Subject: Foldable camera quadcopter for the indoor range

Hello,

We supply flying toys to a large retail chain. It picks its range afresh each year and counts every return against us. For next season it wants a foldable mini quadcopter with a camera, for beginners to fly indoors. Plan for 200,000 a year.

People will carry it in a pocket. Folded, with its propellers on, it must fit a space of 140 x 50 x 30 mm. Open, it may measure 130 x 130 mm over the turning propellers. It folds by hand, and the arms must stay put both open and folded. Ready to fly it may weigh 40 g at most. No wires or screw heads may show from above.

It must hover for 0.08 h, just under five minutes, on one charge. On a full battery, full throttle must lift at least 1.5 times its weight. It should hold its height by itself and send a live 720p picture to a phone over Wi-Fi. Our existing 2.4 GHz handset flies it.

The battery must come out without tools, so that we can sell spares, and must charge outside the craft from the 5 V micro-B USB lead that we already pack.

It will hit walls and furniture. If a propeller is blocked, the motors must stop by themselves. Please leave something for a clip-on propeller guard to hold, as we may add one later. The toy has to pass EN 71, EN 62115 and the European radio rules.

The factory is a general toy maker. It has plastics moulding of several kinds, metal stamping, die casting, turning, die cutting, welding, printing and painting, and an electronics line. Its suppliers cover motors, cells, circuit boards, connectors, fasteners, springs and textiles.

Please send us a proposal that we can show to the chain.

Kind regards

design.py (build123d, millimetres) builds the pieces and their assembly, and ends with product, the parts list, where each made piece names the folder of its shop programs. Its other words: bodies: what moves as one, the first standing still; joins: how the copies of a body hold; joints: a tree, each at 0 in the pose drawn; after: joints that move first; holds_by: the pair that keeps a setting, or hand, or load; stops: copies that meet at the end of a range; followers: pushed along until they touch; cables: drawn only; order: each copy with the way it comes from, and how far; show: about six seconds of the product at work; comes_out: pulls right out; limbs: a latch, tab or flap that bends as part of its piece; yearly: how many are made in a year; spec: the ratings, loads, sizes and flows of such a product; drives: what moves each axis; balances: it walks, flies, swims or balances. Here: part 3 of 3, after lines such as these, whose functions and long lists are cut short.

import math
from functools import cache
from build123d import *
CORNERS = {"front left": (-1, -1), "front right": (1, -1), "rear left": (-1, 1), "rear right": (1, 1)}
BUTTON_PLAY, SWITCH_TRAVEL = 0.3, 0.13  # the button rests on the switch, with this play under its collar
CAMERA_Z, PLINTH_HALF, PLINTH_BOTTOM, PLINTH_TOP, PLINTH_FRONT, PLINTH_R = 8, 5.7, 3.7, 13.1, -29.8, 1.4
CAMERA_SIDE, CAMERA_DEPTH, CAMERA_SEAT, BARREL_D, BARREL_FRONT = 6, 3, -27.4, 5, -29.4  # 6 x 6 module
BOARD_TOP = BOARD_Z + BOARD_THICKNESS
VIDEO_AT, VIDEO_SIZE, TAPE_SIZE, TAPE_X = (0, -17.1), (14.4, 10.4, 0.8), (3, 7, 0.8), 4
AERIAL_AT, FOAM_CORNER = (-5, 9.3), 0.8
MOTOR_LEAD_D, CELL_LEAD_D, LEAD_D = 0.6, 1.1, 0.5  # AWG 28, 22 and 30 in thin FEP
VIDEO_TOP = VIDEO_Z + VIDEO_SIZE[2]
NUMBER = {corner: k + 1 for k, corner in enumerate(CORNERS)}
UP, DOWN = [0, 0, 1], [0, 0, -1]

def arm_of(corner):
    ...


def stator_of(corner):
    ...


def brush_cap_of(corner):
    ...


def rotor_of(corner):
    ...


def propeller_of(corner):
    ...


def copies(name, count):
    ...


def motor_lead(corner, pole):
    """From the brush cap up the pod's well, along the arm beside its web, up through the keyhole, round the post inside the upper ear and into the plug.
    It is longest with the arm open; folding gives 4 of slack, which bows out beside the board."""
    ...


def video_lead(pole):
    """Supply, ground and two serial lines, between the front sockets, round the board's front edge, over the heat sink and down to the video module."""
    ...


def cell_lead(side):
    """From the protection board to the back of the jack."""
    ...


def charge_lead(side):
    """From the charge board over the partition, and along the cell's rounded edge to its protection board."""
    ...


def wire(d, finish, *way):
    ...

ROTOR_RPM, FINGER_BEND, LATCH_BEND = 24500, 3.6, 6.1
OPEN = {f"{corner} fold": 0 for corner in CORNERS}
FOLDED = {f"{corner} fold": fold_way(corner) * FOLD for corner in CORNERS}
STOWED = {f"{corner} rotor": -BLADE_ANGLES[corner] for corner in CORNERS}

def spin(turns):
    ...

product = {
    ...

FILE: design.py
    # Rails
    #   VBAT  cell, 3.7 V (4.2 V full): 3.2 A in hover, 7.2 A at full throttle; cell leads, jack, header J1
    #   VSW   VBAT through the power switch Q5, 0.3 A: video module, nose lamps, regulator U5
    #   +3V0  regulator U5 from VSW, 60 mA: controller U1, inertial sensor U2, radio U3, barometer U4, tail lamp
    #   VBUS  5 V, 0.15 A from the USB socket in the battery's grip: charger U1 of the charge board, and its two leads to the cell's protection board
    # Loads and inputs
    #   motors front left, front right, rear left, rear right: VBAT, switched low by Q1 to Q4 (5 A) with diodes D1 to D4, each through its shunt R1 to R4 (0.02 ohm); their own leads, plugs in J2 to J5.
    #   The controller ramps the throttle, reads the four shunts, and drops all four gates when one carries 1.3 times its due current for 0.1 s
    #   video module: VSW and the controller's serial port; four leads, plug in J6. Camera: its flex to the video module
    #   power button: SW1 turns Q5 on, and the controller holds it on through Q6. A long press, a flat cell or two minutes on the ground let it go, and the gates fall
    #   lamps: D5 and D6 shine forward into the nose window, D7 out of the tail notch. Aerials: a wire on the radio, a wire on the video module
    # The cell's own board cuts it off when it is overcharged, flat, shorted or hot
    "cables": [
        *(motor_lead(corner, pole) for corner in CORNERS for pole in (0, 1)),
        *(video_lead(pole) for pole in range(4)),
        *(lead(side) for lead in (cell_lead, charge_lead) for side in (-1, 1)),
        wire(0.2, "orange plastic", ((1, CAMERA_SEAT + CAMERA_DEPTH, CAMERA_Z + 1), (0.3, 1, 0)), ((3.7, -21, CAMERA_Z + 0.3), (0.3, 0.4, -1)),
             ((4.1, VIDEO_AT[1] - 3.3, VIDEO_TOP + 1.1), DOWN)),
        # each aerial is a quarter wave, 31 long
        wire(LEAD_D, "grey plastic", ((6.4, -13.6, VIDEO_TOP), UP), ((7, -17.2, 9.6), (0, -1, 0.8)), ((6.4, -20.8, 11.7), (-0.5, -1, 0.1)), ((3.4, -22.7, 11.7), (-1, 0, 0)),
             ((-4, -22.7, 11.9), (-1, 0, 0)), ((-7.6, -19.4, 11.9), (0, 1, 0)), ((-7.6, -17.6, 11.9), (0, 1, 0))),
        wire(LEAD_D, "white plastic", ((*AERIAL_AT, BOARD_TOP), UP), ((-5, 7, 17.4), (0, -1, 0.1)), ((-4.2, 1, 17.5), (0.4, -1, 0)), ((1.5, -4.5, 17.5), (0.8, -1, 0)),
             ((3.5, -10, 17.5), (0, -1, 0)), ((3.5, -17, 17.5), (0, -1, 0))),
    ],
    "order": [
        *({"group": f"{corner} arm", "steps": [
            {"put": [arm_of(corner)]},
            {"put": [stator_of(corner), brush_cap_of(corner), rotor_of(corner)], "from": DOWN, "travel": 16},
            {"put": [f"Arm cover-{k}"], "from": DOWN, "travel": 10},
            {"put": [f"Arm screw-{k}"], "from": DOWN, "travel": 8}]} for corner, k in NUMBER.items()),
        {"group": "camera", "steps": [
            {"put": ["Camera housing-1"]},
            {"put": ["Camera module-1", "Camera lens-1"], "from": [0, 1, 0], "travel": 10}]},
        {"group": "board", "steps": [
            {"put": ["Flight board-1"]},
            {"put": ["Power switch-1", "Switch plunger-1"], "from": UP, "travel": 5},
            {"put": [*copies("Motor socket", 4), "Video socket-1", *copies("Motor shunt", 4)], "from": UP, "travel": 5},
            {"put": ["Battery header-1"], "from": DOWN, "travel": 5}]},
        # the top is built upside down, and its shell shuts the button in
        {"group": "top", "steps": [
            {"put": ["Spine-1"]},
            {"put": ["Power button-1", "Barometer foam-1"], "from": DOWN, "travel": 8},
            {"put": ["Upper shell-1"], "from": DOWN, "travel": 8},
            {"put": ["Nose light window-1"], "from": UP, "travel": 8}]},
        {"group": "charger", "steps": [
            {"put": ["Charge board-1"]},
            {"put": ["USB socket-1"], "from": UP, "travel": 5}]},
        {"group": "cell", "steps": [
            {"put": ["Cell-1"]},
            {"put": ["Cell pad-1"], "from": [0, 1, 0], "travel": 5}]},
        {"group": "battery", "steps": [
            {"put": ["Battery tray-1"]},
            {"put": ["@cell"], "from": UP, "travel": 10},
            {"put": ["@charger"], "from": UP, "travel": 10},
            {"put": ["Battery jack-1"], "from": UP, "travel": 6},
            {"put": ["Battery lid-1"], "from": UP, "travel": 8}]},
        {"put": ["Lower shell-1"]},
        {"put": copies("Video module tape", 2), "from": UP, "travel": 14},
        {"put": ["Video module-1"], "from": UP, "travel": 14},
        {"put": ["Video heat sink-1"], "from": UP, "travel": 14},
        {"put": ["@camera"], "from": UP, "travel": 12},
        *({"put": [f"@{corner} arm"], "from": UP, "travel": 16} for corner in CORNERS),
        {"put": ["@board"], "from": UP, "travel": 12},
        {"put": copies("Board screw", 2), "from": UP, "travel": 8},
        {"put": [*copies("Motor plug", 4), "Video plug-1"], "from": UP, "travel": 8},
        {"put": ["@top"], "from": UP, "travel": 16},
        {"put": copies("Pivot screw", 4), "from": DOWN, "travel": 8},
        {"put": ["@battery"], "from": [0, 1, 0], "travel": 42},
        {"put": [propeller_of(corner) for corner in CORNERS], "from": UP, "travel": 8},
    ],
    "show": [
        {"move": STOWED, "seconds": 0.4},
        {"move": FOLDED, "seconds": 1.1},
        {"move": OPEN, "seconds": 1.1},
        {"move": {"button": SWITCH_TRAVEL}, "seconds": 0.3},
        {"move": {"button": 0}, "seconds": 0.2},
        {"light": True, "seconds": 0.3},
        {"move": spin(10), "seconds": 3, "steady": True},
    ],
    "spec": {"grams": 36.5, "volts": 3.7, "watts": 11.7, "run_hours": 0.08, "use": "toy, indoor", "rpm": ROTOR_RPM},
}
